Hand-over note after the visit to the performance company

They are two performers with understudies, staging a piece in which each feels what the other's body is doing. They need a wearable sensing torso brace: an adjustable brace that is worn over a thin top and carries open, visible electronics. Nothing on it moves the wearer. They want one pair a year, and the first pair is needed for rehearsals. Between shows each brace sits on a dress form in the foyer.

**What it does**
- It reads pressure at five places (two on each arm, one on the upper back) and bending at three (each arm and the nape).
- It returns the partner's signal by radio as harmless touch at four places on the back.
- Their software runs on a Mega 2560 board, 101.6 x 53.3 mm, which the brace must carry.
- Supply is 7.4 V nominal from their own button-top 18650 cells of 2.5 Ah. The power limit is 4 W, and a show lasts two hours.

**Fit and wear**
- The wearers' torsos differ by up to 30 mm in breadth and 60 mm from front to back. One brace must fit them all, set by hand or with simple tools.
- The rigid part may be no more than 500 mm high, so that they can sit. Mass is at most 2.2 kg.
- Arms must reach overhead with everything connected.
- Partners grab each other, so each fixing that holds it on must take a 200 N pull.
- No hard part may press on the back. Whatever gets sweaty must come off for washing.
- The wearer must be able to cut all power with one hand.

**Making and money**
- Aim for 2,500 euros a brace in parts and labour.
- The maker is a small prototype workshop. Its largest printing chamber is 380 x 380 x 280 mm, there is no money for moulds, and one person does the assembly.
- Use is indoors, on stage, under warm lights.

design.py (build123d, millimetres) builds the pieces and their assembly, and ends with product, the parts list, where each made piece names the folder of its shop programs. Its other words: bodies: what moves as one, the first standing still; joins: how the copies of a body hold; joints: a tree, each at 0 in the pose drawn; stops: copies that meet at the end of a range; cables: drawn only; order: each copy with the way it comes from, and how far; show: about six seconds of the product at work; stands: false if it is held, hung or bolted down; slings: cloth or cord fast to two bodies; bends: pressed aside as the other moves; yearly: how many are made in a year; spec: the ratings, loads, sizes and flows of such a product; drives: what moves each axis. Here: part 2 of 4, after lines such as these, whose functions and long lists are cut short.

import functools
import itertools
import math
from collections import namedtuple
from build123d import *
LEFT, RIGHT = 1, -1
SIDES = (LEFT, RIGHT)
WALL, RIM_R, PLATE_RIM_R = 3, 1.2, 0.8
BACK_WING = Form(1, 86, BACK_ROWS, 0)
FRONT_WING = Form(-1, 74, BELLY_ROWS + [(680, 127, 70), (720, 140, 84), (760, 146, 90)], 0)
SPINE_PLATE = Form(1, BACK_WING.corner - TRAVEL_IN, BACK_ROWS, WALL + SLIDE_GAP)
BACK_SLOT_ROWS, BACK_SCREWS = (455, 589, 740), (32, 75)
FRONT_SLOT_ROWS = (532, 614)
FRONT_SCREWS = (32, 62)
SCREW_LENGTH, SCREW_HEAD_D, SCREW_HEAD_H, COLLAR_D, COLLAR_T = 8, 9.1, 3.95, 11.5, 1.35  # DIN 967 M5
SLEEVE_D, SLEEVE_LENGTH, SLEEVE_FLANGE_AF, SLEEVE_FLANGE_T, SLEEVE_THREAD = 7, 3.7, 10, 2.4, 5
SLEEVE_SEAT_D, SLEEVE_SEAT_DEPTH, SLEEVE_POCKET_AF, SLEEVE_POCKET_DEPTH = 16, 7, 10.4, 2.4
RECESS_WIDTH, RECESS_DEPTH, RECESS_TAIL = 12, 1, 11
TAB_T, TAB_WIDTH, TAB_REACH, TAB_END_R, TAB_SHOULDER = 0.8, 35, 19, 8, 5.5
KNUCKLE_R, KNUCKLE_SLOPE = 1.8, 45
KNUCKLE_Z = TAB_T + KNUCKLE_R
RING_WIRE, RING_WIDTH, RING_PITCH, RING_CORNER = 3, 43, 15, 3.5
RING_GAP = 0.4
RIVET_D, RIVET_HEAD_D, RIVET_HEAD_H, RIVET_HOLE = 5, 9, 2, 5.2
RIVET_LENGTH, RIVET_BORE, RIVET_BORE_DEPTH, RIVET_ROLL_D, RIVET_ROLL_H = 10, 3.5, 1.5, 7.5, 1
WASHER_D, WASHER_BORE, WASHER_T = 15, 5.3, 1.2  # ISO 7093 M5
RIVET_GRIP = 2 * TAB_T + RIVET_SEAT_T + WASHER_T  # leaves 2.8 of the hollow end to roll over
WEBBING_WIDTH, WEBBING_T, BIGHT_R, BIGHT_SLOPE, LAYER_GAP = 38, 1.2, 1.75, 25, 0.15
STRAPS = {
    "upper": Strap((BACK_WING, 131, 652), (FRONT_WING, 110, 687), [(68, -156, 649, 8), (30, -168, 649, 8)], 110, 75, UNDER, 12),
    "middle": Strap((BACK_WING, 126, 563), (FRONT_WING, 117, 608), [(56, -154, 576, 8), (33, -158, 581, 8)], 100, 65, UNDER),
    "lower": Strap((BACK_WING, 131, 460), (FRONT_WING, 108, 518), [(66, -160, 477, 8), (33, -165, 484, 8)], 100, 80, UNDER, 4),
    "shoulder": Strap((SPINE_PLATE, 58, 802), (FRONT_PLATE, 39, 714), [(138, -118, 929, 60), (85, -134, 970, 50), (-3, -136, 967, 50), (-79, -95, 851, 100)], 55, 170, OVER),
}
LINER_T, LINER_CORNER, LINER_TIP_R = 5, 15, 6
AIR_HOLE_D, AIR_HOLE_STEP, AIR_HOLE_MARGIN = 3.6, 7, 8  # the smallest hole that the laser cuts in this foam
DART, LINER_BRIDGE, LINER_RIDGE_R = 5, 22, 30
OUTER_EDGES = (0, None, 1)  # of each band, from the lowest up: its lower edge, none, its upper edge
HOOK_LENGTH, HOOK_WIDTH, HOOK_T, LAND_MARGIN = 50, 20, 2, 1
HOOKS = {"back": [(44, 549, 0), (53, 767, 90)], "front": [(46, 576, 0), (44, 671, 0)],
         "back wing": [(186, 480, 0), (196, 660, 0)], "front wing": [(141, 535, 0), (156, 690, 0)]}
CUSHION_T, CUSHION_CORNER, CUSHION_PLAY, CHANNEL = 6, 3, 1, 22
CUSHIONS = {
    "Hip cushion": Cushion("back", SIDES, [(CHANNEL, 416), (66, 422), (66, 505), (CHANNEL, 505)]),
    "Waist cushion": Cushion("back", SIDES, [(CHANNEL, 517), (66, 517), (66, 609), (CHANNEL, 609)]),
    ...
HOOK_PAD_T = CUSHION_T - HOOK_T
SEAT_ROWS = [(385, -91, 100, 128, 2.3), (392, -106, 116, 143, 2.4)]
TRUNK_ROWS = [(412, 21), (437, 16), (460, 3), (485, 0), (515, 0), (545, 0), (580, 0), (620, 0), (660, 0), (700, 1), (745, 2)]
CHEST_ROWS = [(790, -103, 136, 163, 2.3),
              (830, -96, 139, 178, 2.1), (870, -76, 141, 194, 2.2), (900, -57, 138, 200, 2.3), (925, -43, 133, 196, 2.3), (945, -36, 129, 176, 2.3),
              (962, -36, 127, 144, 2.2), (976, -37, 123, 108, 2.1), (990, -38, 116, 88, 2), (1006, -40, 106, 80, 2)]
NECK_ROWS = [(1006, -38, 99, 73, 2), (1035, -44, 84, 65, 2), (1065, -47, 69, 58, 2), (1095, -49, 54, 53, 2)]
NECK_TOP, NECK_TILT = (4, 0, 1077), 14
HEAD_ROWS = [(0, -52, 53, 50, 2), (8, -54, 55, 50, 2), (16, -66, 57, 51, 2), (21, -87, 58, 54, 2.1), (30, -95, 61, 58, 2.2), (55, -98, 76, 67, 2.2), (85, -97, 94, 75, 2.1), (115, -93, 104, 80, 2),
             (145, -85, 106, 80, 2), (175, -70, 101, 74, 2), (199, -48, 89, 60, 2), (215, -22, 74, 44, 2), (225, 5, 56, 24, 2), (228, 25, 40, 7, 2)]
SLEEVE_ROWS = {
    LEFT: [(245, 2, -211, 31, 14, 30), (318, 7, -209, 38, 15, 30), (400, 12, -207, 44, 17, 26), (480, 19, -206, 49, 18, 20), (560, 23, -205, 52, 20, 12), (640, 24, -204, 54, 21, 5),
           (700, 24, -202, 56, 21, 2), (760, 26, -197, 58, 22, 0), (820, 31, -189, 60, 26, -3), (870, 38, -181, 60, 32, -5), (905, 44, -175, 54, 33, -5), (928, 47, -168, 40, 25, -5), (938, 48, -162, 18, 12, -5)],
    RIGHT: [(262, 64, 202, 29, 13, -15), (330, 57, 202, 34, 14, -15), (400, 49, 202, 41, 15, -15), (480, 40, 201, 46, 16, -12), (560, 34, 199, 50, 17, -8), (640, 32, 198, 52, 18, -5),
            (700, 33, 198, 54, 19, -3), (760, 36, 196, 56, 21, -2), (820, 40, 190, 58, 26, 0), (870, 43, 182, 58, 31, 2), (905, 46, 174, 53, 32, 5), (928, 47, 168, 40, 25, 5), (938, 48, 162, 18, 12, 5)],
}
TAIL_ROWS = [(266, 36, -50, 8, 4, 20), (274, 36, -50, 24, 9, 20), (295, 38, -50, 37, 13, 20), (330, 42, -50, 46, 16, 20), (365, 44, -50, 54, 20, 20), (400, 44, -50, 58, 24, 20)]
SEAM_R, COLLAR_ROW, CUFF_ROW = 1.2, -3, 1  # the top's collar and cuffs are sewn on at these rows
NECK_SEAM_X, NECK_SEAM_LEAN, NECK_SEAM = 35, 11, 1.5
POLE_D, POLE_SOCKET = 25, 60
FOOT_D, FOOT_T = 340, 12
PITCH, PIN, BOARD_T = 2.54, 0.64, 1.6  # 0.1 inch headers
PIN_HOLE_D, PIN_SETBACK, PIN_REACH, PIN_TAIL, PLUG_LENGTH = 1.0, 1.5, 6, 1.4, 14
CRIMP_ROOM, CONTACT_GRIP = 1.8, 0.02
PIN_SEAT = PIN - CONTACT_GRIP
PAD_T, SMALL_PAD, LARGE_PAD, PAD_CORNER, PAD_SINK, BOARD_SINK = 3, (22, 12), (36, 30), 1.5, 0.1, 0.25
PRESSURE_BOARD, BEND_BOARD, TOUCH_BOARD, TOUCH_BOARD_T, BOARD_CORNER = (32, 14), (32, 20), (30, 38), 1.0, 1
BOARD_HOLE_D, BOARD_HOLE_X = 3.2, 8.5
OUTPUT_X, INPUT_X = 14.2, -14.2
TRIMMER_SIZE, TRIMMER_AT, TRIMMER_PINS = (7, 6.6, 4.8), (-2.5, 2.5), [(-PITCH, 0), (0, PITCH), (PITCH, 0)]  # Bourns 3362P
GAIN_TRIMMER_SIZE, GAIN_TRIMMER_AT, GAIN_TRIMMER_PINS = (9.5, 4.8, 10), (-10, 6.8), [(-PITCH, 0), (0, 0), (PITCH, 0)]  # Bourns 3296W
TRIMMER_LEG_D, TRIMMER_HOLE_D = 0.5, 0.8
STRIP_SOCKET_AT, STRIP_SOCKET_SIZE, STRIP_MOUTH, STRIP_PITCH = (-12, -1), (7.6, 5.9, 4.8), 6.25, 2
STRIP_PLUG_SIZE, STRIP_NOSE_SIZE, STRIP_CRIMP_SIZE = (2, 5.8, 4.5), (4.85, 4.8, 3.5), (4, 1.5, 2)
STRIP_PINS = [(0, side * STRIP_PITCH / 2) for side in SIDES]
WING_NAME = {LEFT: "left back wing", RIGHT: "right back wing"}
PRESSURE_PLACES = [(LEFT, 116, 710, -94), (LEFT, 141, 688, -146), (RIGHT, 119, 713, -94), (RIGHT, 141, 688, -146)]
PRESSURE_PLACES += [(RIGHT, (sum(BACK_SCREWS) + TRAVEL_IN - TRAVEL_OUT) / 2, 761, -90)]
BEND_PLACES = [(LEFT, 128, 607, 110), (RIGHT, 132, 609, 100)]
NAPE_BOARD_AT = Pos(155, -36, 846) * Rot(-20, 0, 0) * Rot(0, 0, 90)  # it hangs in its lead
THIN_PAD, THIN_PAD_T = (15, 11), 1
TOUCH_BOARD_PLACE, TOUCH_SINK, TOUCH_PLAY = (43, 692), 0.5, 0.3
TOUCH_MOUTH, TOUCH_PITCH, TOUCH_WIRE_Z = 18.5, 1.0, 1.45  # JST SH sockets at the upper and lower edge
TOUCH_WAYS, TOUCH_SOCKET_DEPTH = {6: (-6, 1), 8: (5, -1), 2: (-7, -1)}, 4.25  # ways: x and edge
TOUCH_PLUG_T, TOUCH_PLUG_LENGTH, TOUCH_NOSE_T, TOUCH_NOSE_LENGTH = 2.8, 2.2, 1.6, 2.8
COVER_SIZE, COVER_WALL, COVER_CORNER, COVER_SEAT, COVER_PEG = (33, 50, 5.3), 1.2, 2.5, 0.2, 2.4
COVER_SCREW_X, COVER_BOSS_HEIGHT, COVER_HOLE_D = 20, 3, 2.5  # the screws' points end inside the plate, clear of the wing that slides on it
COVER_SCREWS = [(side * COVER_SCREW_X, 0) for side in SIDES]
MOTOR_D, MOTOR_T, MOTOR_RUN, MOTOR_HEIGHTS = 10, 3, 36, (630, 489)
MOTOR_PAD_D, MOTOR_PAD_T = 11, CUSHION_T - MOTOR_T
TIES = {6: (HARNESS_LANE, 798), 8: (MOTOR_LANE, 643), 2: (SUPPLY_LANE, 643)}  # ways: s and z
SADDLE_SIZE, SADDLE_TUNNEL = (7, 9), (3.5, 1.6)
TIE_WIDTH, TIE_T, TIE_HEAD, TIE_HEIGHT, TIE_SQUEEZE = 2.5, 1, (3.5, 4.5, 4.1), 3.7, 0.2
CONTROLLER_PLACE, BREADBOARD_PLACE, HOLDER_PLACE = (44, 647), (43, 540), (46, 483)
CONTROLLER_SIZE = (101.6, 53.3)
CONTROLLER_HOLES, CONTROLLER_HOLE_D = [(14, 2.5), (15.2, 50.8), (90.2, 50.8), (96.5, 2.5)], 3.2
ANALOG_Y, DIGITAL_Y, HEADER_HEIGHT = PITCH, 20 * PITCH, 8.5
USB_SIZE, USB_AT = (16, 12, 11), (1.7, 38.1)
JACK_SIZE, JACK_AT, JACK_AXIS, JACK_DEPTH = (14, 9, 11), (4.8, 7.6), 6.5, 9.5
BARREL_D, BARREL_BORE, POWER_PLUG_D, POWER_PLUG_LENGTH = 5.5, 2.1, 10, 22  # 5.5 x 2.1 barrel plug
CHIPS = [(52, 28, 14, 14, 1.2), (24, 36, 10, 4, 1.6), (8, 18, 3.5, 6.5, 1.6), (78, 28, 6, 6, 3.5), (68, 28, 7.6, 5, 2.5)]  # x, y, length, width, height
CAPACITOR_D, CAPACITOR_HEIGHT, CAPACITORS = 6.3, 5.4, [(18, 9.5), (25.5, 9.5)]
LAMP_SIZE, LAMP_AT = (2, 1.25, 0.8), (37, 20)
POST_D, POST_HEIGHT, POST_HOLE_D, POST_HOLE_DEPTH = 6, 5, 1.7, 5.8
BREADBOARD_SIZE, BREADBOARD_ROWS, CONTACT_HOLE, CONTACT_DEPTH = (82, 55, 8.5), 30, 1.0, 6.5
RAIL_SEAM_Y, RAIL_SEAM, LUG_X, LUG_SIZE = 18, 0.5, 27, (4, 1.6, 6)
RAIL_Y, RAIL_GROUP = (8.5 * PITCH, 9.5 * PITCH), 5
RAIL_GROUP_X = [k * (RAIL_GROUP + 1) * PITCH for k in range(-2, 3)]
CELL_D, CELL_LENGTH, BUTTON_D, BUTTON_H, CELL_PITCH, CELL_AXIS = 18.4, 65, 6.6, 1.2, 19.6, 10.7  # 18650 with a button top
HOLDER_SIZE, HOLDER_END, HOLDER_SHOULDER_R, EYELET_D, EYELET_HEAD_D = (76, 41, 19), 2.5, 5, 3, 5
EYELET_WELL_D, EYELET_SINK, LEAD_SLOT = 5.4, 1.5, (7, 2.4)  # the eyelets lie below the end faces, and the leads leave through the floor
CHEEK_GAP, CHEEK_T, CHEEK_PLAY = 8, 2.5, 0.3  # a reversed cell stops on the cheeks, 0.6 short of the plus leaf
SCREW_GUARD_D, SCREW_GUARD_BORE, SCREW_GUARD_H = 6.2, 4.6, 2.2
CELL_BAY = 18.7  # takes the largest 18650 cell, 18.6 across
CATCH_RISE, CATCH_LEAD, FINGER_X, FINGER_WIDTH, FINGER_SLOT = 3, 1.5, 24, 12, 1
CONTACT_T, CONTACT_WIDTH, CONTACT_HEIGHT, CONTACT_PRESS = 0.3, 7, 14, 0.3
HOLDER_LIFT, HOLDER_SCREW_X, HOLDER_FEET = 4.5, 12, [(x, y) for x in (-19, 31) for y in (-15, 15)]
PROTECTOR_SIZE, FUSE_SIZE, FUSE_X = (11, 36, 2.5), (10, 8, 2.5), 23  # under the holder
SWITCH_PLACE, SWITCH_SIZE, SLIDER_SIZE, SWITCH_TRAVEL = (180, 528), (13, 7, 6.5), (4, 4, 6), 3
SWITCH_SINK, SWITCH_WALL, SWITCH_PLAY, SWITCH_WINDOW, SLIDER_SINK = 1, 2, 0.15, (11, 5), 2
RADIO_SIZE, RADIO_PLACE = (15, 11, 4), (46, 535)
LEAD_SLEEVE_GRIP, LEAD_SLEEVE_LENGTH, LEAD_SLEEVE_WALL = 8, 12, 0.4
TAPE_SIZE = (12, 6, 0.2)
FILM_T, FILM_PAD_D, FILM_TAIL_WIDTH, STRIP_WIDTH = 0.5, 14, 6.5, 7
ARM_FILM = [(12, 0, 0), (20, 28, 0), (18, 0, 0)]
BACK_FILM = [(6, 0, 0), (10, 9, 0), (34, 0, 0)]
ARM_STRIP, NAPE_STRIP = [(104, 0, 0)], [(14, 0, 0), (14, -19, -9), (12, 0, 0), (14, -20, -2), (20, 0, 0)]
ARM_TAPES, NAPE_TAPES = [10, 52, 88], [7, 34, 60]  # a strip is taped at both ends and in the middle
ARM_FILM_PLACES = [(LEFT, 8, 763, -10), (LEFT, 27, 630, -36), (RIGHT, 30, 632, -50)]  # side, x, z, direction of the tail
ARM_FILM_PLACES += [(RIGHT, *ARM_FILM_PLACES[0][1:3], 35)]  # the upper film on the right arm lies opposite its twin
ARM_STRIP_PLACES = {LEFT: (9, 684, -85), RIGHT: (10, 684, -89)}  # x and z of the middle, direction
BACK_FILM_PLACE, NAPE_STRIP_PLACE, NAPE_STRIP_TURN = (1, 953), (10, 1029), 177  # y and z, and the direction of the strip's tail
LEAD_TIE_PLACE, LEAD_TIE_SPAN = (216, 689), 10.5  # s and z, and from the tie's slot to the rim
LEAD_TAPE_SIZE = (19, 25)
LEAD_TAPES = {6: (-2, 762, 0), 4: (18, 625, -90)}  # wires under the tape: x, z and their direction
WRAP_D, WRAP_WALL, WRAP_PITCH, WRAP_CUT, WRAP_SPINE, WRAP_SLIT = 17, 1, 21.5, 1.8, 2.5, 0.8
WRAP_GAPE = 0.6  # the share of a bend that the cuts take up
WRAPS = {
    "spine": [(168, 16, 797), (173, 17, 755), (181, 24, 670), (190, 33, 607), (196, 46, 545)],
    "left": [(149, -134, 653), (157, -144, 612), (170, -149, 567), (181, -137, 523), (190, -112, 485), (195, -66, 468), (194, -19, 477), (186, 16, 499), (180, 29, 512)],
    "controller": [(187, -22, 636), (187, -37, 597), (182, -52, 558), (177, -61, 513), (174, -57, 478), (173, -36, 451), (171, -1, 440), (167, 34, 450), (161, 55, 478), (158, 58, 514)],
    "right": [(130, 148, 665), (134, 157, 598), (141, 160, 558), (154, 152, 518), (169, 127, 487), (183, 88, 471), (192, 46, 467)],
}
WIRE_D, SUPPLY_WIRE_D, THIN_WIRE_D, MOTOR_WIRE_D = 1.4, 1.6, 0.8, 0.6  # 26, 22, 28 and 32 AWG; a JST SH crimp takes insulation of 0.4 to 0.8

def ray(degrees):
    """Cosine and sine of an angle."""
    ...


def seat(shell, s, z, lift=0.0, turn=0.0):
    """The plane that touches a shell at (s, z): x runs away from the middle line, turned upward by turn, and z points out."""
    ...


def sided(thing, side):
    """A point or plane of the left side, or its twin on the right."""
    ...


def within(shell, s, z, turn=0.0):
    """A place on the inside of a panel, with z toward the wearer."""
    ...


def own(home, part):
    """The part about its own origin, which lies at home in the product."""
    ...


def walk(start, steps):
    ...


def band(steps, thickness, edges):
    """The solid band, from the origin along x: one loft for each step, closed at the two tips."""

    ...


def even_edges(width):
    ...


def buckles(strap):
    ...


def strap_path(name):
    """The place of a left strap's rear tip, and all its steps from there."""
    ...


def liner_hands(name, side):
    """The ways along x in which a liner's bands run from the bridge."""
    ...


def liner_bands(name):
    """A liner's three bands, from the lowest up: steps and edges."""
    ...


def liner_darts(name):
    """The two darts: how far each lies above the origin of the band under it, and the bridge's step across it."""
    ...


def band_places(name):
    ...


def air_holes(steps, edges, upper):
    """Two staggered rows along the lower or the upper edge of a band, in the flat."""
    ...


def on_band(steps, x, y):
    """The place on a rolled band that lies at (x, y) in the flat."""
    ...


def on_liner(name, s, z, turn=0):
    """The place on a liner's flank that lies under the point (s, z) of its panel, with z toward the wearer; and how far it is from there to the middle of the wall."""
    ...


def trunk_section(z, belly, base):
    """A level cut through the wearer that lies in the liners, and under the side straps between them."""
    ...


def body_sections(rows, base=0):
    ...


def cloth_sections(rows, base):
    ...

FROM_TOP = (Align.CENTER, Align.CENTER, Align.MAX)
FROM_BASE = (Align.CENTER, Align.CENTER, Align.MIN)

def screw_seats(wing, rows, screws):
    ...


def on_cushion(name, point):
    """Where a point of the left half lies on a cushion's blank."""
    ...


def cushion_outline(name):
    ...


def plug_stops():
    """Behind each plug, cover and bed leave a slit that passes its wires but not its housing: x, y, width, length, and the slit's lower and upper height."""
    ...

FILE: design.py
def make_slot_screw():
    """DIN 967 M5 x 8: a pan head with a collar."""
    with BuildPart() as screw:
        Cylinder(COLLAR_D / 2, COLLAR_T, align=FROM_BASE)
        fillet(screw.edges().group_by(Axis.Z)[-1], COLLAR_T / 2)
        add(pan_head(SLEEVE_THREAD, SCREW_LENGTH, SCREW_HEAD_D, SCREW_HEAD_H))
    return screw.part


def pan_head(d, length, head_d, head_h):
    with BuildPart() as screw:
        Cylinder(head_d / 2, head_h, align=FROM_BASE)
        fillet(screw.edges().group_by(Axis.Z)[-1], head_h * 0.55)
        Cylinder(d / 2, length, align=FROM_TOP)
        with BuildSketch(Plane.XY.offset(head_h)):
            Rectangle(d * 0.9, d / 5)
            Rectangle(d / 5, d * 0.9)
        extrude(amount=-head_h / 2, mode=Mode.SUBTRACT)
    return screw.part


def make_rivet():
    """Semi-tubular rivet, as set: the domed head lies on the tab, and only the hollow end is rolled over, on a washer."""
    head_r, end = RIVET_HEAD_D / 2, -RIVET_GRIP
    dome = (head_r**2 + RIVET_HEAD_H**2) / (2 * RIVET_HEAD_H)
    crest = ((RIVET_ROLL_D + RIVET_BORE) / 4, end - RIVET_ROLL_H)
    with BuildPart() as rivet:
        with BuildSketch(Plane.XZ):
            with BuildLine():
                RadiusArc((0, RIVET_HEAD_H), (head_r, 0), dome)
                Polyline((head_r, 0), (RIVET_D / 2, 0), (RIVET_D / 2, end), (RIVET_ROLL_D / 2, end))
                ThreePointArc((RIVET_ROLL_D / 2, end), crest, (RIVET_BORE / 2, end))
                Polyline((RIVET_BORE / 2, end), (RIVET_BORE / 2, end + RIVET_BORE_DEPTH), (0, end + RIVET_BORE_DEPTH), (0, RIVET_HEAD_H))
            make_face()
        revolve(axis=Axis.Z)
    return rivet.part


def make_rivet_washer():
    with BuildPart() as washer:
        Cylinder(WASHER_D / 2, WASHER_T, align=FROM_BASE)
        Hole(WASHER_BORE / 2)
    return washer.part


def tab_outline():
    """Seen from above: a round end at the rivet, flanks that touch it, and the full width at the knuckle."""
    corner = Vector(TAB_REACH - TAB_SHOULDER, TAB_WIDTH / 2)
    touch = math.degrees(math.atan2(corner.Y, corner.X) + math.acos(TAB_END_R / corner.length))
    flank = Vector(*ray(touch)) * TAB_END_R
    with BuildSketch() as outline:
        with BuildLine():
            CenterArc((0, 0), TAB_END_R, touch, 360 - 2 * touch)
            half = [flank, corner, corner + Vector(2 * TAB_SHOULDER, 0)]
            Polyline(*half, *(sided(p, RIGHT) for p in half[::-1]))
        make_face()
        Circle(RIVET_HOLE / 2, mode=Mode.SUBTRACT)
    return outline.sketch


def tab_ramp():
    """Length of the slope on which the upper leaf comes down from the knuckle."""
    cos, sin = ray(KNUCKLE_SLOPE)
    mid = KNUCKLE_R + TAB_T / 2
    return (2 * mid * cos - TAB_T) / sin


def tab_heel():
    """Centre of the bend at the foot of that slope."""
    cos, sin = ray(KNUCKLE_SLOPE)
    return Vector(TAB_REACH, KNUCKLE_Z) - Vector(cos, sin) * tab_ramp() + Vector(-sin, cos) * (2 * KNUCKLE_R + TAB_T)


def make_buckle_tab():
    """Folded to a U, hung on its ring, then closed flat up to the knuckle."""
    cos, sin = ray(KNUCKLE_SLOPE)
    centre, out, heel = Vector(TAB_REACH, KNUCKLE_Z), Vector(-sin, cos), tab_heel()
    with BuildPart() as tab:
        with BuildSketch(Plane.XZ):
            for inner, outer, mode in ((KNUCKLE_R, KNUCKLE_R + TAB_T, Mode.ADD), (KNUCKLE_R + TAB_T, KNUCKLE_R, Mode.SUBTRACT)):
                with BuildLine():
                    CenterArc(centre, outer, -90, 180 + KNUCKLE_SLOPE)
                    Line(centre + out * outer, heel - out * inner)
                    CenterArc(heel, inner, -90, KNUCKLE_SLOPE)
                    leaf = [(-2 * TAB_END_R, 2 * TAB_T), (-2 * TAB_END_R, 0)] if mode == Mode.ADD else []
                    Polyline(heel - Vector(0, inner), *leaf, centre - Vector(0, outer))
                make_face(mode=mode)
        extrude(amount=TAB_WIDTH, both=True)
        extrude(tab_outline(), amount=4 * KNUCKLE_Z, both=True, mode=Mode.INTERSECT)
    return tab.part


def make_strap_ring():
    """The wire's ends meet inside the tab's knuckle, on the y axis."""
    half = RING_WIDTH / 2
    with BuildPart() as ring:
        with BuildLine():
            FilletPolyline((0, RING_GAP / 2), (0, half), (RING_PITCH, half), (RING_PITCH, -half), (0, -half), (0, -RING_GAP / 2), radius=RING_CORNER)
        with BuildSketch(Plane.XZ.offset(-RING_GAP / 2)):
            Circle(RING_WIRE / 2)
        sweep()
    return ring.part


@functools.cache
def strap(name, side=LEFT):
    """Each end turns through its ring and closes on the strap itself."""
    if side == LEFT:
        return band(strap_path(name)[1], WEBBING_T, even_edges(WEBBING_WIDTH))
    with BuildPart() as twin:
        mirror(strap(name), about=Plane.XZ)
    return twin.part


def strap_at(name, side):
    return sided(Plane(strap_path(name)[0]), side).location


def make_left_upper_strap():
    return strap("upper")


def make_right_upper_strap():
    return strap("upper", RIGHT)


def make_left_middle_strap():
    return strap("middle")


def make_right_middle_strap():
    return strap("middle", RIGHT)


def make_left_lower_strap():
    return strap("lower")


def make_right_lower_strap():
    return strap("lower", RIGHT)


def make_left_shoulder_strap():
    return strap("shoulder")


def make_right_shoulder_strap():
    return strap("shoulder", RIGHT)


def liner_band(steps, edges, outer):
    """One band, with round tips, and air holes along its outer edge if it has one."""
    tip = Plane(walk(Location(), steps) * Rot(0, 0, -steps[-1][2]))
    with BuildPart() as foam:
        add(band(steps, LINER_T, edges))
        fillet([edge for edge in foam.edges() if abs(tip.to_local_coords(edge.center()).X) < 0.01 and edge.length < 2 * LINER_T], LINER_TIP_R)
        if outer is not None:
            with Locations([on_band(steps, *hole) for hole in air_holes(steps, edges, outer)]):
                Cylinder(AIR_HOLE_D / 2, 2 * LINER_T, rotation=(0, 0, 90), mode=Mode.SUBTRACT)
    return foam.part


@functools.cache
def liner(name, side=LEFT):
    hands, places = liner_hands(name, side), band_places(name)
    with BuildPart() as foam:
        for place, (steps, edges), outer in zip(places, liner_bands(name), OUTER_EDGES):
            with Locations(place):
                add(liner_band(steps, edges, outer))
        for place, (height, step) in zip(places, liner_darts(name)):
            with Locations(place * Pos(LINER_BRIDGE / 2, height) * Rot(0, 0, 90)):
                add(band([step], LINER_T, even_edges(LINER_BRIDGE)))
        if len(hands) == 1:
            side_edge = foam.edges().filter_by_position(Axis.X, -0.01, 0.01).sort_by(Axis.Y)
            fillet([side_edge[0], side_edge[-1]], LINER_CORNER)
        if -1 in hands:
            mirror(about=Plane.YZ, mode=Mode.ADD if 1 in hands else Mode.REPLACE)
    return foam.part


def make_back_liner():
    return liner("back")


def make_front_liner():
    return liner("front")


def make_left_back_liner():
    return liner("back wing")


def make_right_back_liner():
    return liner("back wing", RIGHT)


def make_left_front_liner():
    return liner("front wing")


def make_right_front_liner():
    return liner("front wing", RIGHT)


def cushion(name):
    """Notched round the sleeve nuts' bosses, with a window for each hook strip, and a keyhole for each motor and its wires."""
    liner_name, _, outline = CUSHIONS[name]
    wing_shell, rows, screws, motors = (BACK_WING, BACK_SLOT_ROWS, BACK_SCREWS, MOTOR_HEIGHTS) if liner_name == "back" else (FRONT_WING, FRONT_SLOT_ROWS, FRONT_SCREWS, ())
    covers = lambda height: min(z for _, z in outline) < height < max(z for _, z in outline)
    under_liner = lambda s, z: on_cushion(name, on_liner(liner_name, s, z)[0].position)
    notch = SLEEVE_SEAT_D + 2 * CUSHION_PLAY
    with BuildPart() as foam:
        with BuildSketch():
            add(cushion_outline(name))
            for z, (s, way) in itertools.product(filter(covers, rows), zip(screws, (-1, 1))):
                with Locations(Pos(on_cushion(name, seat(wing_shell, s, z, -SLEEVE_SEAT_DEPTH).origin)) * Pos(way * notch / 2)):
                    SlotCenterToCenter(notch, notch, mode=Mode.SUBTRACT)
            for s, z, turn in HOOKS[liner_name]:
                if covers(z):
                    with Locations(under_liner(s, z)):
                        RectangleRounded(HOOK_WIDTH + CUSHION_PLAY, HOOK_LENGTH + CUSHION_PLAY, PAD_CORNER, rotation=turn, mode=Mode.SUBTRACT)
            for z in filter(covers, motors):
                with Locations(under_liner(MOTOR_RUN, z)):
                    Circle(MOTOR_PAD_D / 2 + CUSHION_PLAY, mode=Mode.SUBTRACT)
                    Rectangle(MOTOR_RUN, CUSHION_T, align=(Align.MAX, Align.CENTER), mode=Mode.SUBTRACT)
        extrude(amount=CUSHION_T / 2, both=True)
    return foam.part


def make_hip_cushion():
    return cushion("Hip cushion")


def make_waist_cushion():
    return cushion("Waist cushion")


def make_left_rib_cushion():
    return cushion("Left rib cushion")


def make_right_rib_cushion():
    return cushion("Right rib cushion")


def make_shoulder_cushion():
    return cushion("Shoulder cushion")


def make_belly_cushion():
    return cushion("Belly cushion")


def make_midriff_cushion():
    return cushion("Midriff cushion")


def make_chest_cushion():
    return cushion("Chest cushion")


TORSO_BASE, NECK_BASE = SEAT_ROWS[0][0], NECK_ROWS[0][0]
HEAD_AT = Pos(NECK_TOP) * Rot(0, -NECK_TILT, 0)


def torso_sections(base=0):
    return body_sections(SEAT_ROWS, base) + [trunk_section(z, belly, base) for z, belly in TRUNK_ROWS] + body_sections(CHEST_ROWS, base)


def seam(section):
    """A raised seam round a level section of the top."""
    line = section.outer_wire()
    with BuildPart() as bead:
        with BuildSketch(Plane(line @ 0, x_dir=(line % 0).cross(Vector(0, 0, 1)), z_dir=line % 0)):
            RegularPolygon(SEAM_R, 6)
        sweep(path=line)
    return bead.part


def make_form_torso():
    with BuildPart() as torso:
        loft(torso_sections(TORSO_BASE))
        for rows in (*SLEEVE_ROWS.values(), TAIL_ROWS):
            loft(cloth_sections(rows, TORSO_BASE))
        cuffs = cloth_sections([rows[CUFF_ROW] for rows in SLEEVE_ROWS.values()], TORSO_BASE)
        add([seam(section) for section in cuffs + body_sections([CHEST_ROWS[COLLAR_ROW]], TORSO_BASE)])
        Cylinder(POLE_D / 2, POLE_SOCKET, align=FROM_BASE, mode=Mode.SUBTRACT)
    return torso.part

def make_form_neck():
    """Its linen has a seam down each side."""
    with BuildPart() as seams:
        with Locations(Pos(NECK_SEAM_X) * Rot(0, -NECK_SEAM_LEAN, 0)):
            Box(NECK_SEAM, 200, 200)
        loft(body_sections([(z, front, rear, half - NECK_SEAM, fullness) for z, front, rear, half, fullness in NECK_ROWS], NECK_BASE), mode=Mode.SUBTRACT)
    with BuildPart() as neck:
        loft(body_sections(NECK_ROWS, NECK_BASE))
        add(seams.part, mode=Mode.SUBTRACT)
        split(bisect_by=Plane(Pos(0, 0, -NECK_BASE) * HEAD_AT), keep=Keep.BOTTOM)
    return neck.part


def make_form_head():
    with BuildPart() as head:
        loft(body_sections(HEAD_ROWS))
    return head.part


def make_form_stand():
    with BuildPart() as stand:
        Cylinder(FOOT_D / 2, FOOT_T, align=FROM_BASE)
        fillet(stand.edges().group_by(Axis.Z)[-1], FOOT_T / 2)
        Cylinder(POLE_D / 2, TORSO_BASE + POLE_SOCKET, align=FROM_BASE)
    return stand.part


ON_PAD = PAD_T - PAD_SINK
CONTROLLER_AT = seat(BACK_WING, *CONTROLLER_PLACE, POST_HEIGHT, 90).location * Pos(-CONTROLLER_SIZE[0] / 2, -CONTROLLER_SIZE[1] / 2)
ON_CONTROLLER = CONTROLLER_AT * Pos(0, 0, BOARD_T)
BREADBOARD_AT = sided(seat(BACK_WING, *BREADBOARD_PLACE, ON_PAD + 0.4, 90), RIGHT).location
HOLDER_AT = seat(BACK_WING, *HOLDER_PLACE, HOLDER_LIFT).location
HOLDER_POSTS = [HOLDER_AT * Pos(side * HOLDER_SCREW_X) for side in SIDES]
UNDER_HOLDER = HOLDER_AT * Rot(180, 0, 0)
PROTECTOR_AT, FUSE_AT = (UNDER_HOLDER * Pos(x, 0, THIN_PAD_T - PAD_SINK) for x in (0, FUSE_X))
SWITCH_AT = sided(seat(BACK_WING, *SWITCH_PLACE, -SWITCH_SINK), RIGHT).location
RADIO_AT = seat(BACK_WING, *RADIO_PLACE, THIN_PAD_T - PAD_SINK).location
PRESSURE_AT = [sided(seat(BACK_WING, s, z, ON_PAD - BOARD_SINK, turn), side).location for side, s, z, turn in PRESSURE_PLACES]
BEND_AT = [sided(seat(BACK_WING, s, z, ON_PAD - BOARD_SINK, turn), side).location for side, s, z, turn in BEND_PLACES] + [NAPE_BOARD_AT]
COVER_AT = within(SPINE_PLATE, *TOUCH_BOARD_PLACE) * Pos(0, 0, COVER_SEAT)
TOUCH_BOARD_AT = COVER_AT * Pos(0, 0, -TOUCH_SINK)
TIE_AT = {ways: within(SPINE_PLATE, s, z) for ways, (s, z) in TIES.items()}
LEAD_TIE_AT = {side: sided(seat(BACK_WING, *LEAD_TIE_PLACE, turn=180), side).location for side in SIDES}
MOTOR_PLACES = [(side * MOTOR_RUN, z) for side in SIDES for z in MOTOR_HEIGHTS[::side]]
ON_BED = Pos(0, 0, -CUSHION_T)  # from a centre liner down to the plate
BELOW = Pos(0, 0, -PAD_T)


def row(count):
    """Places of count pins, about their middle."""
    return [(k - (count - 1) / 2) * PITCH for k in range(count)]


def foam_pad(size, thickness=PAD_T):
    with BuildPart() as pad:
        with BuildSketch():
            RectangleRounded(*size, PAD_CORNER)
        extrude(amount=thickness)
    return pad.part


def make_small_pad():
    return foam_pad(SMALL_PAD)


def make_large_pad():
    return foam_pad(LARGE_PAD)


def make_thin_pad():
    return foam_pad(THIN_PAD, THIN_PAD_T)


def make_hook_strip():
    return foam_pad((HOOK_WIDTH, HOOK_LENGTH), HOOK_T)


def make_hook_pad():
    """Brings a centre liner's hook strip level with the cushion round it."""
    return foam_pad((HOOK_WIDTH, HOOK_LENGTH), HOOK_PAD_T)


def make_motor_pad():
    """A motor floats on it, sunk level with its cushion: its face touches the liner, and gives way with the foam round it."""
    with BuildPart() as pad:
        Cylinder(MOTOR_PAD_D / 2, MOTOR_PAD_T, align=FROM_BASE)
    return pad.part


def cable_tie(width, low, high):
    """Drawn tight round a bridge and the wires on it, with its tail cut off."""
    height, middle = high - low, (high + low) / 2
    with BuildPart() as tie:
        with BuildSketch(Plane.XZ), Locations((0, middle)):
            RectangleRounded(width + 2 * TIE_T, height + 2 * TIE_T, TIE_T)
            Rectangle(width, height, mode=Mode.SUBTRACT)
        extrude(amount=TIE_WIDTH / 2, both=True)
        with Locations((-(width + TIE_HEAD[0]) / 2, 0, middle)):
            Box(*TIE_HEAD)
    return tie.part


def make_cable_tie():
    return cable_tie(SADDLE_SIZE[0], SADDLE_TUNNEL[1], TIE_HEIGHT)


def make_lead_tie():
    return cable_tie(LEAD_TIE_SPAN, -WALL, WIRE_D * (1 - TIE_SQUEEZE))


def bare_board(size, thickness, holes=()):
    with BuildPart() as board:
        with BuildSketch():
            RectangleRounded(*size, BOARD_CORNER)
            for d, places in holes:
                with Locations(places):
                    Circle(d / 2, mode=Mode.SUBTRACT)
        extrude(amount=thickness)
    return board.part


def around(centre, places):
    return [(centre[0] + x, centre[1] + y) for x, y in places]


def make_pressure_board():
    """LM393 comparator for one pressure film, with analogue and switched outputs and two green lamps."""
    pins = [(OUTPUT_X, y) for y in row(4)] + [(INPUT_X, y) for y in row(2)]
    return bare_board(PRESSURE_BOARD, BOARD_T, [(PIN_HOLE_D, pins), (TRIMMER_HOLE_D, around(TRIMMER_AT, TRIMMER_PINS)), (BOARD_HOLE_D, [(BOARD_HOLE_X, 0)])])


def make_bend_board():
    """LM358 amplifier for one bend strip, with a blue lamp."""
    legs = around(GAIN_TRIMMER_AT, GAIN_TRIMMER_PINS) + around(STRIP_SOCKET_AT, STRIP_PINS)
    return bare_board(BEND_BOARD, BOARD_T, [(PIN_HOLE_D, [(OUTPUT_X, y) for y in row(3)]), (TRIMMER_HOLE_D, legs)])


def make_touch_board():
    """Fuse, reverse-polarity switch, 3 V step-down converter, four motor switches and the divider that measures the cells."""
    return bare_board(TOUCH_BOARD, TOUCH_BOARD_T)


def make_touch_cover():
    """Keeps the wearer's weight off the touch board. Its pegs hold the board in its bed, and its stops keep the three plugs in their sockets."""
    length, width, height = COVER_SIZE
    with BuildPart() as cover:
        with BuildSketch():
            RectangleRounded(length, width, COVER_CORNER)
        extrude(amount=height)
        fillet(cover.edges().group_by(Axis.Z)[-1], COVER_WALL)
        with BuildSketch(Plane.XY.offset(COVER_BOSS_HEIGHT)):
            SlotCenterToCenter(2 * COVER_SCREW_X, POST_D)
            with Locations(COVER_SCREWS):
                Circle(COVER_HOLE_D / 2, mode=Mode.SUBTRACT)
        extrude(amount=COVER_WALL)
        with BuildSketch():
            RectangleRounded(length - 2 * COVER_WALL, width - 2 * COVER_WALL, COVER_CORNER - COVER_WALL)
        extrude(amount=height - COVER_WALL, mode=Mode.SUBTRACT)
        with BuildSketch(Plane.XY.offset(TOUCH_BOARD_T - TOUCH_SINK)):
            with GridLocations(length - 2 * COVER_WALL - COVER_PEG / 2, TOUCH_BOARD[1] - 2 * COVER_PEG, 2, 2):
                Rectangle(COVER_PEG, COVER_PEG)
        extrude(amount=height - COVER_WALL - TOUCH_BOARD_T + TOUCH_SINK)
        for x, y, notch, reach, _, high in plug_stops():
            with Locations((x, y)):
                Box(notch, reach, height - COVER_WALL, align=FROM_BASE)
                Box(notch, reach, high, align=FROM_BASE, mode=Mode.SUBTRACT)
    return cover.part


def angled_header(count):
    """The strip that carries a row of pins, whose tails stand on the y axis."""
    with BuildPart() as header:
        with Locations((PIN_SETBACK + PITCH / 2, 0)):
            Box(PITCH, count * PITCH, PITCH, align=FROM_BASE)
            with Locations([(0, y, PITCH / 2) for y in row(count)]):
                Box(PITCH, PIN_SEAT, PIN_SEAT, mode=Mode.SUBTRACT)
    return header.part


def make_header_pin():
    """Its tail goes down through the board, and its tip points along x."""
    with BuildPart() as pin, Locations((0, 0, PITCH / 2)):
        Box(PIN_SETBACK + PITCH + PIN_REACH, PIN, PIN, align=(Align.MIN, Align.CENTER, Align.CENTER))
        with Locations((0, 0, PIN / 2)):
            Box(PIN, PIN, (PITCH + PIN) / 2 + BOARD_T + PIN_TAIL, align=FROM_TOP)
    return pin.part


def plug(count, male):
    """A push-on housing along z, with its pins in a row along x."""
    with BuildPart() as housing:
        Box(count * PITCH - 0.1, PITCH - 0.05, PLUG_LENGTH, align=FROM_BASE)
        with Locations([(x, 0) for x in row(count)]):
            if male:
                Box(PIN, PIN, PIN_REACH, align=FROM_TOP)
            else:
                Box(PIN_SEAT, PIN_SEAT, PIN_REACH, align=FROM_BASE, mode=Mode.SUBTRACT)
            with Locations((0, 0, PIN_REACH)):
                Box(CRIMP_ROOM, CRIMP_ROOM, PLUG_LENGTH, align=FROM_BASE, mode=Mode.SUBTRACT)
    return housing.part


def make_header_2():
    return angled_header(2)


def make_header_3():
    return angled_header(3)


def make_header_4():
    return angled_header(4)


def make_socket_2():
    return plug(2, False)


def make_socket_3():
    return plug(3, False)


def make_socket_4():
    return plug(4, False)


def touch_plug(count):
    """JST SHR: its nose points along -z."""
    with BuildPart() as housing:
        Box((count + 1) * TOUCH_PITCH, TOUCH_PLUG_T, TOUCH_PLUG_LENGTH, align=FROM_BASE)
        Box(count * TOUCH_PITCH, TOUCH_NOSE_T, TOUCH_NOSE_LENGTH, align=FROM_TOP)
    return housing.part


def touch_socket(count):
    """JST SH, side entry: its mouth opens toward z."""
    with BuildPart() as socket:
        Box((count + 2) * TOUCH_PITCH, 2 * TOUCH_WIRE_Z, TOUCH_SOCKET_DEPTH, align=FROM_TOP)
        Box(count * TOUCH_PITCH - CONTACT_GRIP, TOUCH_NOSE_T - CONTACT_GRIP, TOUCH_NOSE_LENGTH, align=FROM_TOP, mode=Mode.SUBTRACT)
    return socket.part


def make_touch_socket_2():
    return touch_socket(2)


def make_touch_socket_6():
    return touch_socket(6)


def make_touch_socket_8():
    return touch_socket(8)


def make_touch_plug_2():
    return touch_plug(2)


def make_touch_plug_6():
    return touch_plug(6)


def make_touch_plug_8():
    return touch_plug(8)


def make_strip_socket():
    """JST PH, side entry: its legs stand on the y axis, and its mouth opens toward x."""
    length, _, height = STRIP_SOCKET_SIZE
    depth, *nose = STRIP_NOSE_SIZE
    with BuildPart() as socket:
        with Locations((STRIP_MOUTH - length / 2, 0)):
            Box(*STRIP_SOCKET_SIZE, align=FROM_BASE)
        with Locations((STRIP_MOUTH - depth / 2, 0, height / 2)):
            Box(depth, *(side - CONTACT_GRIP for side in nose), mode=Mode.SUBTRACT)
        with Locations(STRIP_PINS):
            Cylinder(TRIMMER_LEG_D / 2, BOARD_T + PIN_TAIL, align=FROM_TOP)
    return socket.part


def make_strip_plug():
    """JST PHR-2: its nose points along -x."""
    with BuildPart() as housing:
        Box(*STRIP_PLUG_SIZE, align=(Align.MIN, Align.CENTER, Align.CENTER))
        Box(*STRIP_NOSE_SIZE, align=(Align.MAX, Align.CENTER, Align.CENTER))
        with Locations(around((STRIP_PLUG_SIZE[0] - STRIP_CRIMP_SIZE[0] / 2, 0), STRIP_PINS)):
            Box(*STRIP_CRIMP_SIZE, mode=Mode.SUBTRACT)
    return housing.part


def make_jumper_plug_2():
    return plug(2, True)


def make_jumper_plug_5():
    return plug(5, True)


def make_jumper_plug_8():
    return plug(8, True)


def trimmer(size, pins, screw_at, screw_d):
    with BuildPart() as pot:
        Box(*size, align=FROM_BASE)
        with Locations((*screw_at, size[2])):
            Cylinder(screw_d / 2, 1, align=FROM_BASE)
            with Locations((0, 0, 1)):
                Box(screw_d, 0.6, 1.4, mode=Mode.SUBTRACT)
        with Locations(pins):
            Cylinder(TRIMMER_LEG_D / 2, BOARD_T + PIN_TAIL, align=FROM_TOP)
    return pot.part


def make_trimmer():
    return trimmer(TRIMMER_SIZE, TRIMMER_PINS, (0, 0), 3.2)


def make_gain_trimmer():
    return trimmer(GAIN_TRIMMER_SIZE, GAIN_TRIMMER_PINS, (-3.4, 1), 2.2)


def make_controller_board():
    length, width = CONTROLLER_SIZE
    step = length - PITCH
    with BuildPart() as board:
        with BuildSketch():
            Polygon((0, 0), (step, 0), (step, 1.3), (length, 3.8), (length, 38), (step, 40.6), (step, 51.8), (step - 1.5, width), (0, width), align=None)
            with Locations(CONTROLLER_HOLES):
                Circle(CONTROLLER_HOLE_D / 2, mode=Mode.SUBTRACT)
        extrude(amount=BOARD_T)
    return board.part


def female_header(columns, rows=1):
    with BuildPart() as header:
        Box(columns * PITCH, rows * PITCH, HEADER_HEIGHT, align=FROM_BASE)
        with Locations((0, 0, HEADER_HEIGHT)), GridLocations(PITCH, PITCH, columns, rows):
            Box(PIN_SEAT, PIN_SEAT, CONTACT_DEPTH, align=FROM_TOP, mode=Mode.SUBTRACT)
    return header.part


def make_controller_header_8():
    return female_header(8)


def make_controller_header_10():
    return female_header(10)


def make_controller_header_36():
    return female_header(18, 2)


def make_controller_usb_socket():
    """USB type B."""
    with BuildPart() as socket:
        Box(*USB_SIZE, align=FROM_BASE)
        with BuildSketch(Plane.YZ.offset(-USB_SIZE[0] / 2)):
            with Locations((0, USB_SIZE[2] / 2)):
                Rectangle(8.5, 7.8)
                Rectangle(5.6, 3.2, mode=Mode.SUBTRACT)
        extrude(amount=9, mode=Mode.SUBTRACT)
    return socket.part


def make_controller_jack():
    with BuildPart() as jack:
        Box(*JACK_SIZE, align=FROM_BASE)
        with BuildSketch(Plane.YZ.offset(-JACK_SIZE[0] / 2)):
            with Locations((0, JACK_AXIS)):
                Circle((BARREL_D - CONTACT_GRIP) / 2)
                Circle(BARREL_BORE / 2, mode=Mode.SUBTRACT)
        extrude(amount=JACK_DEPTH, mode=Mode.SUBTRACT)
    return jack.part


def chip(k):
    with BuildPart() as package:
        Box(*CHIPS[k][2:], align=FROM_BASE)
        chamfer(package.edges().group_by(Axis.Z)[-1], 0.3)
    return package.part


def make_controller_processor():
    return chip(0)


def make_controller_usb_chip():
    return chip(1)


def make_controller_regulator():
    return chip(2)


def make_controller_reset_key():
    return chip(3)


def make_controller_programming_port():
    return chip(4)


def make_controller_capacitor():
    with BuildPart() as can:
        Cylinder(CAPACITOR_D / 2, CAPACITOR_HEIGHT, align=FROM_BASE)
        fillet(can.edges().group_by(Axis.Z)[-1], 0.5)
    return can.part


def make_controller_led():
    with BuildPart() as lamp:
        Box(*LAMP_SIZE, align=FROM_BASE)
    return lamp.part


def make_board_screw():
    """Pan-head tapping screw 2.2 x 6.5."""
    return pan_head(2.2, 6.5, 4.2, 1.8)


def make_power_plug():
    """The barrel points along -z."""
    with BuildPart() as barrel:
        Cylinder(POWER_PLUG_D / 2, POWER_PLUG_LENGTH, align=FROM_BASE)
        chamfer(barrel.edges().group_by(Axis.Z)[-1], 1.5)
        Cylinder(BARREL_D / 2, JACK_DEPTH, align=FROM_TOP)
        Cylinder(BARREL_BORE / 2, JACK_DEPTH, align=FROM_TOP, mode=Mode.SUBTRACT)
    return barrel.part


def make_breadboard():
    """Two fields of five contacts either side of the channel, and a strip of two supply rails along each edge. Dovetail lugs stand on one side."""
    length, width, height = BREADBOARD_SIZE
    fields = [(x, side * (1.5 + k) * PITCH) for x in row(BREADBOARD_ROWS) for side in SIDES for k in range(5)]
    rails = [(middle + x, side * y) for middle in RAIL_GROUP_X for x in row(RAIL_GROUP) for side in SIDES for y in RAIL_Y]
    with BuildPart() as board:
        Box(*BREADBOARD_SIZE, align=FROM_BASE)
        with BuildSketch(), Locations([(side * LUG_X, (width + LUG_SIZE[1]) / 2) for side in SIDES]):
            Trapezoid(*LUG_SIZE[:2], 75, rotation=180)
        extrude(amount=LUG_SIZE[2])
        with Locations((0, 0, height)):
            Box(length, PITCH, 2.5, align=FROM_TOP, mode=Mode.SUBTRACT)
            with Locations([(0, side * RAIL_SEAM_Y) for side in SIDES]):
                Box(length, RAIL_SEAM, RAIL_SEAM, align=FROM_TOP, mode=Mode.SUBTRACT)
            with Locations(fields + rails):
                Box(CONTACT_HOLE, PIN_SEAT, CONTACT_DEPTH, align=FROM_TOP, mode=Mode.SUBTRACT)
    return board.part


def make_cell():
    with BuildPart() as cell:
        Cylinder(CELL_D / 2, CELL_LENGTH - BUTTON_H, align=FROM_BASE)
        chamfer(cell.edges().filter_by(GeomType.CIRCLE), 0.4)
        Cylinder(BUTTON_D / 2, CELL_LENGTH, align=FROM_BASE)
    return cell.part


CELL_ROOM = HOLDER_SIZE[0] - 2 * HOLDER_END
HOLDER_FLOOR = CELL_AXIS - CELL_D / 2
CELL_LANES = [side * CELL_PITCH / 2 for side in SIDES]
HOLDER_ENDS = [Rot(0, 0, 0), Rot(0, 0, 180)]
SLIDER_AT = SWITCH_AT * Pos(-SWITCH_TRAVEL / 2, 0, SWITCH_SIZE[2] - SLIDER_SINK)


def make_cell_holder():
    """An open tray. At two stations the middle rib and a springy finger close over each cell, under a lead-in.
    Each plus leaf lies between two cheeks, which pass only a cell's button, and which part it from the leaf beside it."""
    length, width, height = HOLDER_SIZE
    catch, mouth = CELL_AXIS + CATCH_RISE, math.sqrt((CELL_BAY / 2) ** 2 - CATCH_RISE**2)
    stations = [(side * FINGER_X, 0, HOLDER_FLOOR) for side in SIDES]
    cheek = (CELL_ROOM - CELL_LENGTH) / 2 + BUTTON_H - CHEEK_PLAY
    with BuildPart() as holder:
        Box(*HOLDER_SIZE, align=FROM_BASE)
        fillet(holder.edges().filter_by(Axis.X).group_by(Axis.Z)[-1], HOLDER_SHOULDER_R)
        fillet([edge for end in holder.faces().filter_by(Axis.X) for edge in end.edges() if edge.center().Z > HOLDER_FLOOR], 1.5)
        with Locations((0, 0, CELL_AXIS)):
            Box(CELL_ROOM, width, height, align=FROM_BASE, mode=Mode.SUBTRACT)
        with Locations((0, 0, HOLDER_FLOOR)):
            Box(CELL_ROOM, CELL_PITCH + CELL_BAY, height, align=FROM_BASE, mode=Mode.SUBTRACT)
        with Locations(stations):
            Box(FINGER_WIDTH + 2 * FINGER_SLOT, width, height, align=FROM_BASE, mode=Mode.SUBTRACT)
        with BuildSketch(*(Plane.YZ.offset(x) for x, _, _ in stations)):
            Rectangle(width, catch + CATCH_LEAD, align=(Align.CENTER, Align.MIN))
            for side, y in zip(SIDES, CELL_LANES):
                with Locations((y, CELL_AXIS)):
                    Circle(CELL_BAY / 2, mode=Mode.SUBTRACT)
                with Locations((y + side * CELL_BAY / 4, CELL_AXIS - CELL_BAY / 4)):
                    Rectangle(CELL_BAY / 2, CELL_BAY / 2, mode=Mode.SUBTRACT)
                Polygon((y - mouth, catch), (y + mouth, catch), (y + CELL_BAY / 2, catch + CATCH_LEAD), (y - CELL_BAY / 2, catch + CATCH_LEAD), align=None, mode=Mode.SUBTRACT)
        extrude(amount=FINGER_WIDTH / 2, both=True)
        with Locations([(side * (CELL_ROOM - cheek) / 2, y + way * (CHEEK_GAP + CHEEK_T) / 2) for side, y in zip(SIDES, CELL_LANES) for way in SIDES]):
            add(block((cheek, CHEEK_T, height - 2 * CHEEK_PLAY)))
        with Locations([end * Pos(length / 2, y, CELL_AXIS) * Rot(0, 90, 0) for end in HOLDER_ENDS for y in CELL_LANES]):
            CounterBoreHole(EYELET_D / 2, EYELET_WELL_D / 2, EYELET_SINK, HOLDER_END)
        with BuildSketch(), Locations([end * Pos((CELL_ROOM - LEAD_SLOT[0]) / 2, y) for end in HOLDER_ENDS for y in CELL_LANES]):
            Rectangle(*LEAD_SLOT)
        extrude(amount=HOLDER_FLOOR, mode=Mode.SUBTRACT)
        with Locations([(side * HOLDER_SCREW_X, 0, HOLDER_FLOOR + SCREW_GUARD_H) for side in SIDES]):
            Cylinder(SCREW_GUARD_D / 2, SCREW_GUARD_H, align=FROM_TOP)
            CounterBoreHole(COVER_HOLE_D / 2, SCREW_GUARD_BORE / 2, SCREW_GUARD_H)
    return holder.part


def make_cell_contact():
    """A hairpin leaf on an eyelet through the holder's end. The wall lies toward +x, and the leaf's nose is pressed by the cell."""
    top, nose = CONTACT_HEIGHT / 2, (CELL_LENGTH - CELL_ROOM) / 2 - CONTACT_PRESS
    edge = [(0, -top), (0, top), (-4 * CONTACT_T, top), (nose, 1), (nose, -1), (nose + 1, -top / 2)]
    with BuildPart() as leaf:
        with BuildSketch(Plane.XZ):
            Polygon(*edge, (nose + 1 + CONTACT_T, -top / 2), (nose + CONTACT_T, -1), (nose + CONTACT_T, 1), (-3 * CONTACT_T, top - CONTACT_T),
                    (-CONTACT_T, top - CONTACT_T), (-CONTACT_T, -top), align=None)
        extrude(amount=CONTACT_WIDTH / 2, both=True)
        with Locations(Rot(0, 90, 0)):
            Cylinder(EYELET_D / 2, HOLDER_END - EYELET_SINK, align=FROM_BASE)
            with Locations((0, 0, HOLDER_END - EYELET_SINK)):
                Cylinder(EYELET_HEAD_D / 2, CONTACT_T, align=FROM_BASE)
        with BuildSketch(Plane.YZ.offset(-CONTACT_T)):
            Circle(EYELET_D / 2 - CONTACT_T)
        extrude(amount=2 * HOLDER_END, mode=Mode.SUBTRACT)
    return leaf.part


def block(size):
    with BuildPart() as unit:
        Box(*size, align=FROM_BASE)
        chamfer(unit.edges().group_by(Axis.Z)[-1], 0.4)
    return unit.part


def make_protection_board():
    return block(PROTECTOR_SIZE)


def make_fuse():
    return block(FUSE_SIZE)


def make_switch_case():
    length, width, _ = SLIDER_SIZE
    with BuildPart() as case:
        add(block(SWITCH_SIZE))
        with Locations((0, 0, SWITCH_SIZE[2])):
            Box(length + SWITCH_TRAVEL, width + 0.1, SLIDER_SINK, align=FROM_TOP, mode=Mode.SUBTRACT)
    return case.part


def make_switch_slider():
    return block(SLIDER_SIZE)


def make_radio():
    with BuildPart() as module:
        Box(*RADIO_SIZE, align=FROM_BASE)
        chamfer(module.edges().group_by(Axis.Z)[-1], 0.6)
    return module.part


def make_vibration_motor():
    with BuildPart() as coin:
        Cylinder(MOTOR_D / 2, MOTOR_T, align=FROM_BASE)
    return coin.part


def film(steps):
    with BuildPart() as sensor:
        add(band(steps, FILM_T, even_edges(FILM_TAIL_WIDTH)))
        Cylinder(FILM_PAD_D / 2, FILM_T)
    return sensor.part


def make_arm_film():
    return film(ARM_FILM)


def make_back_film():
    return film(BACK_FILM)


def make_arm_strip():
    return band(ARM_STRIP, FILM_T, even_edges(STRIP_WIDTH))


def make_nape_strip():
    return band(NAPE_STRIP, FILM_T, even_edges(STRIP_WIDTH))


def make_lead_sleeve():
    """Flat where it grips the film's tail, which ends at the origin, and narrower round the two leads."""
    flat_bore, lead_bore = (STRIP_WIDTH, FILM_T), (PITCH + WIRE_D, WIRE_D)
    stations = [(-LEAD_SLEEVE_GRIP, flat_bore), (0, (STRIP_WIDTH, WIRE_D)), (LEAD_SLEEVE_LENGTH - LEAD_SLEEVE_GRIP, lead_bore)]
    with BuildPart() as sleeve:
        for wall, mode in ((LEAD_SLEEVE_WALL, Mode.ADD), (0, Mode.SUBTRACT)):
            for x, (width, height) in stations:
                with BuildSketch(Plane.YZ.offset(x)):
                    RectangleRounded(width + 2 * wall, height + 2 * wall, wall + 0.05)
            loft(ruled=True, mode=mode)
    return sleeve.part


def make_skin_tape():
    with BuildPart() as tape:
        Box(*TAPE_SIZE, align=FROM_TOP)
    return tape.part


def lead_tape(count):
    """Wrapped once round a row of wires, which run along x, so that they can't slip. Its two ends are stuck to the wearer."""
    (length, width), thickness = LEAD_TAPE_SIZE, TAPE_SIZE[2]
    with BuildPart() as tape:
        with BuildSketch(Plane.YZ):
            with Locations((0, -(WIRE_D + thickness) / 2)):
                Rectangle(width, thickness)
            RectangleRounded(count * WIRE_D + 2 * thickness, WIRE_D + 2 * thickness, WIRE_D / 2)
            SlotOverall(count * WIRE_D, WIRE_D, mode=Mode.SUBTRACT)
        extrude(amount=length / 2, both=True)
    return tape.part


def make_lead_tape_4():
    return lead_tape(4)


def make_lead_tape_6():
    return lead_tape(6)


def skin_plane(sections, start, way, heading):
    """Where a film lies on the form, seen from start along way; its tail points along heading."""
    hits = [hit for face in Solid.make_loft([s.outer_wire() for s in sections]).faces() for hit in face.find_intersection_points(Axis(start, way))]
    point, normal = min(hits, key=lambda hit: (hit[0] - Vector(start)).length)
    normal = normal if normal.dot(Vector(way)) < 0 else -normal
    heading = Vector(heading)
    return Plane(point + normal * (FILM_T + TAPE_SIZE[2]) / 2, x_dir=heading - normal * heading.dot(normal), z_dir=normal)


def on_sleeve(side, x, z, turn):
    cos, sin = ray(turn)
    return skin_plane(cloth_sections(SLEEVE_ROWS[side], 0), (x, -400 * side, z), (0, side, 0), (cos, 0, sin)).location


def inside_arm(side, x, z, turn):
    cos, sin = ray(turn)
    return skin_plane(cloth_sections(SLEEVE_ROWS[side], 0), (x, 0, z), (0, -side, 0), (cos, 0, sin)).offset((WIRE_D + TAPE_SIZE[2] - FILM_T) / 2).location


LEAD_TAPE_AT = {count: {side: inside_arm(side, *place) for side in SIDES} for count, place in LEAD_TAPES.items()}
ARM_FILM_AT = [on_sleeve(*place) for place in ARM_FILM_PLACES]
ARM_STRIP_AT = [on_sleeve(side, *place) * Pos(-ARM_STRIP[0][0] / 2) for side, place in ARM_STRIP_PLACES.items()]
BACK_FILM_AT = skin_plane(torso_sections(), (400, *BACK_FILM_PLACE), (-1, 0, 0), (0, 0.1, -1)).location
NAPE_STRIP_AT = skin_plane(body_sections(NECK_ROWS), (400, *NAPE_STRIP_PLACE), (-1, 0, 0), (0, *ray(NAPE_STRIP_TURN))).location * on_band(NAPE_STRIP, NAPE_TAPES[1], 0).inverse()
# each film: its copy, place, steps, and how far along it the patches of tape lie
FILMS = [(f"Arm film-{k}", place, ARM_FILM, [0]) for k, place in enumerate(ARM_FILM_AT, 1)]
FILMS += [(f"Arm strip-{k}", place, ARM_STRIP, ARM_TAPES) for k, place in enumerate(ARM_STRIP_AT, 1)]
FILMS += [("Back film-1", BACK_FILM_AT, BACK_FILM, [0]), ("Nape strip-1", NAPE_STRIP_AT, NAPE_STRIP, NAPE_TAPES)]

@functools.cache
def wrap_line(name):
    return Edge.make_spline([Vector(p) for p in WRAPS[name]])


def wrap_plane(name, run):
    """Square to a wrap, run mm from its first end; x points away from the wearer."""
    line = wrap_line(name)
    way = line % (run / line.length)
    return Plane(line @ (run / line.length), x_dir=Vector(1, 0, 0) - way * way.X, z_dir=way)


def wrap_cuts(name):
    return [WRAP_PITCH * k for k in range(1, round(wrap_line(name).length / WRAP_PITCH))]


def wrap_gap(name, run):
    """One cut. It gapes on the outside of a bend, where the rings either side of it lean apart."""
    here = wrap_plane(name, run)
    lean = (wrap_plane(name, run + WRAP_PITCH / 2).z_dir - wrap_plane(name, run - WRAP_PITCH / 2).z_dir) * (WRAP_GAPE / 2)
    with BuildPart() as gap:
        for way in SIDES:
            normal = (here.z_dir + lean * way).normalized()
            with BuildSketch(Plane(here.offset(way * (WRAP_CUT + lean.length * WRAP_D) / 2).origin, x_dir=here.y_dir.cross(normal), z_dir=normal)):
                with Locations((WRAP_SPINE, 0)):
                    Rectangle(WRAP_D, WRAP_D + 2)
        loft(ruled=True)
    return gap.part


def wrap(name):
    with BuildPart() as tube:
        with BuildSketch(wrap_plane(name, 0)):
            Circle(WRAP_D / 2)
            Circle(WRAP_D / 2 - WRAP_WALL, mode=Mode.SUBTRACT)
            Rectangle(WRAP_D, WRAP_SLIT, rotation=-110, align=(Align.MIN, Align.CENTER), mode=Mode.SUBTRACT)
        sweep(path=wrap_line(name))
        add([wrap_gap(name, run) for run in wrap_cuts(name)], mode=Mode.SUBTRACT)
    return own(Pos(WRAPS[name][0]), tube.part)


def make_spine_wrap():
    return wrap("spine")


def make_left_wrap():
    return wrap("left")


def make_controller_wrap():
    return wrap("controller")


def make_right_wrap():
    return wrap("right")


# Where every copy sits, and the body that carries it
Copy = namedtuple("Copy", "body place")
FRAME, FRONT, NAPE = "back", "front", "nape board"
FRONT_WING_NAME = {LEFT: "left front wing", RIGHT: "right front wing"}
LEFT_WING, RIGHT_WING = WING_NAME[LEFT], WING_NAME[RIGHT]
WRAP_BODY = {name: f"bundle {k}" for k, name in enumerate(WRAPS, 1)}
SIDE_NAME = {LEFT: "Left", RIGHT: "Right"}


def carrier(shell, side):
    return WING_NAME[side] if shell == BACK_WING else FRONT_WING_NAME[side] if shell == FRONT_WING else FRAME if shell == SPINE_PLATE else FRONT


Buckle = namedtuple("Buckle", "body tab ring strap end")
BUCKLES = [Buckle(carrier(anchor[0], side), sided(tab, side), sided(ring, side), f"{SIDE_NAME[side]} {name} strap", end)
           for name, s in STRAPS.items() for side in SIDES for end, anchor, (tab, ring, _) in zip(("rear", "front"), (s.rear, s.front), buckles(s))]
SLOT_SEATS = [Copy(body, sided(plane, side).location)
              for body, planes in ((FRAME, screw_seats(BACK_WING, BACK_SLOT_ROWS, BACK_SCREWS)), (FRONT, screw_seats(FRONT_WING, FRONT_SLOT_ROWS, FRONT_SCREWS)))
              for side in SIDES for plane in planes]
PRESSURE_BOARDS = [Copy(WING_NAME[side], place) for (side, *_), place in zip(PRESSURE_PLACES, PRESSURE_AT)]
BEND_BOARDS = [Copy(body, place) for body, place in zip((LEFT_WING, RIGHT_WING, NAPE), BEND_AT)]
ON_BOARD = Pos(0, 0, BOARD_T)
OUTPUT, INPUT = ON_BOARD * Pos(OUTPUT_X), ON_BOARD * Pos(INPUT_X) * Rot(0, 0, 180)
STRIP_SOCKET = ON_BOARD * Pos(STRIP_SOCKET_AT) * Rot(0, 0, 180)
MOTOR_PADS = [Copy(FRAME, on_liner("back", s, z)[0] * ON_BED) for s, z in MOTOR_PLACES]
ON_PINS = Plane((PIN_SETBACK + PITCH, 0, PITCH / 2), x_dir=(0, 1, 0), z_dir=(1, 0, 0)).location
ON_HEADER = ON_CONTROLLER * Pos(0, 0, HEADER_HEIGHT)
ON_BREADBOARD = BREADBOARD_AT * Pos(0, 0, BREADBOARD_SIZE[2])


def moved(copies, by):
    return [Copy(body, place * by) for body, place in copies]


def on_left(*places):
    return [Copy(LEFT_WING, place) for place in places]


def pins_from(first, count, y):
    """The middle of count pins, of which the first stands at x = first."""
    return Pos(first + (count - 1) * PITCH / 2, y)


COPIES = {
    "Sleeve nut": moved(SLOT_SEATS, Pos(0, 0, -SLEEVE_SEAT_DEPTH)),
    "Slot screw": moved(SLOT_SEATS, Pos(0, 0, -RECESS_DEPTH)),
    "Buckle tab": [Copy(b.body, b.tab.location) for b in BUCKLES],
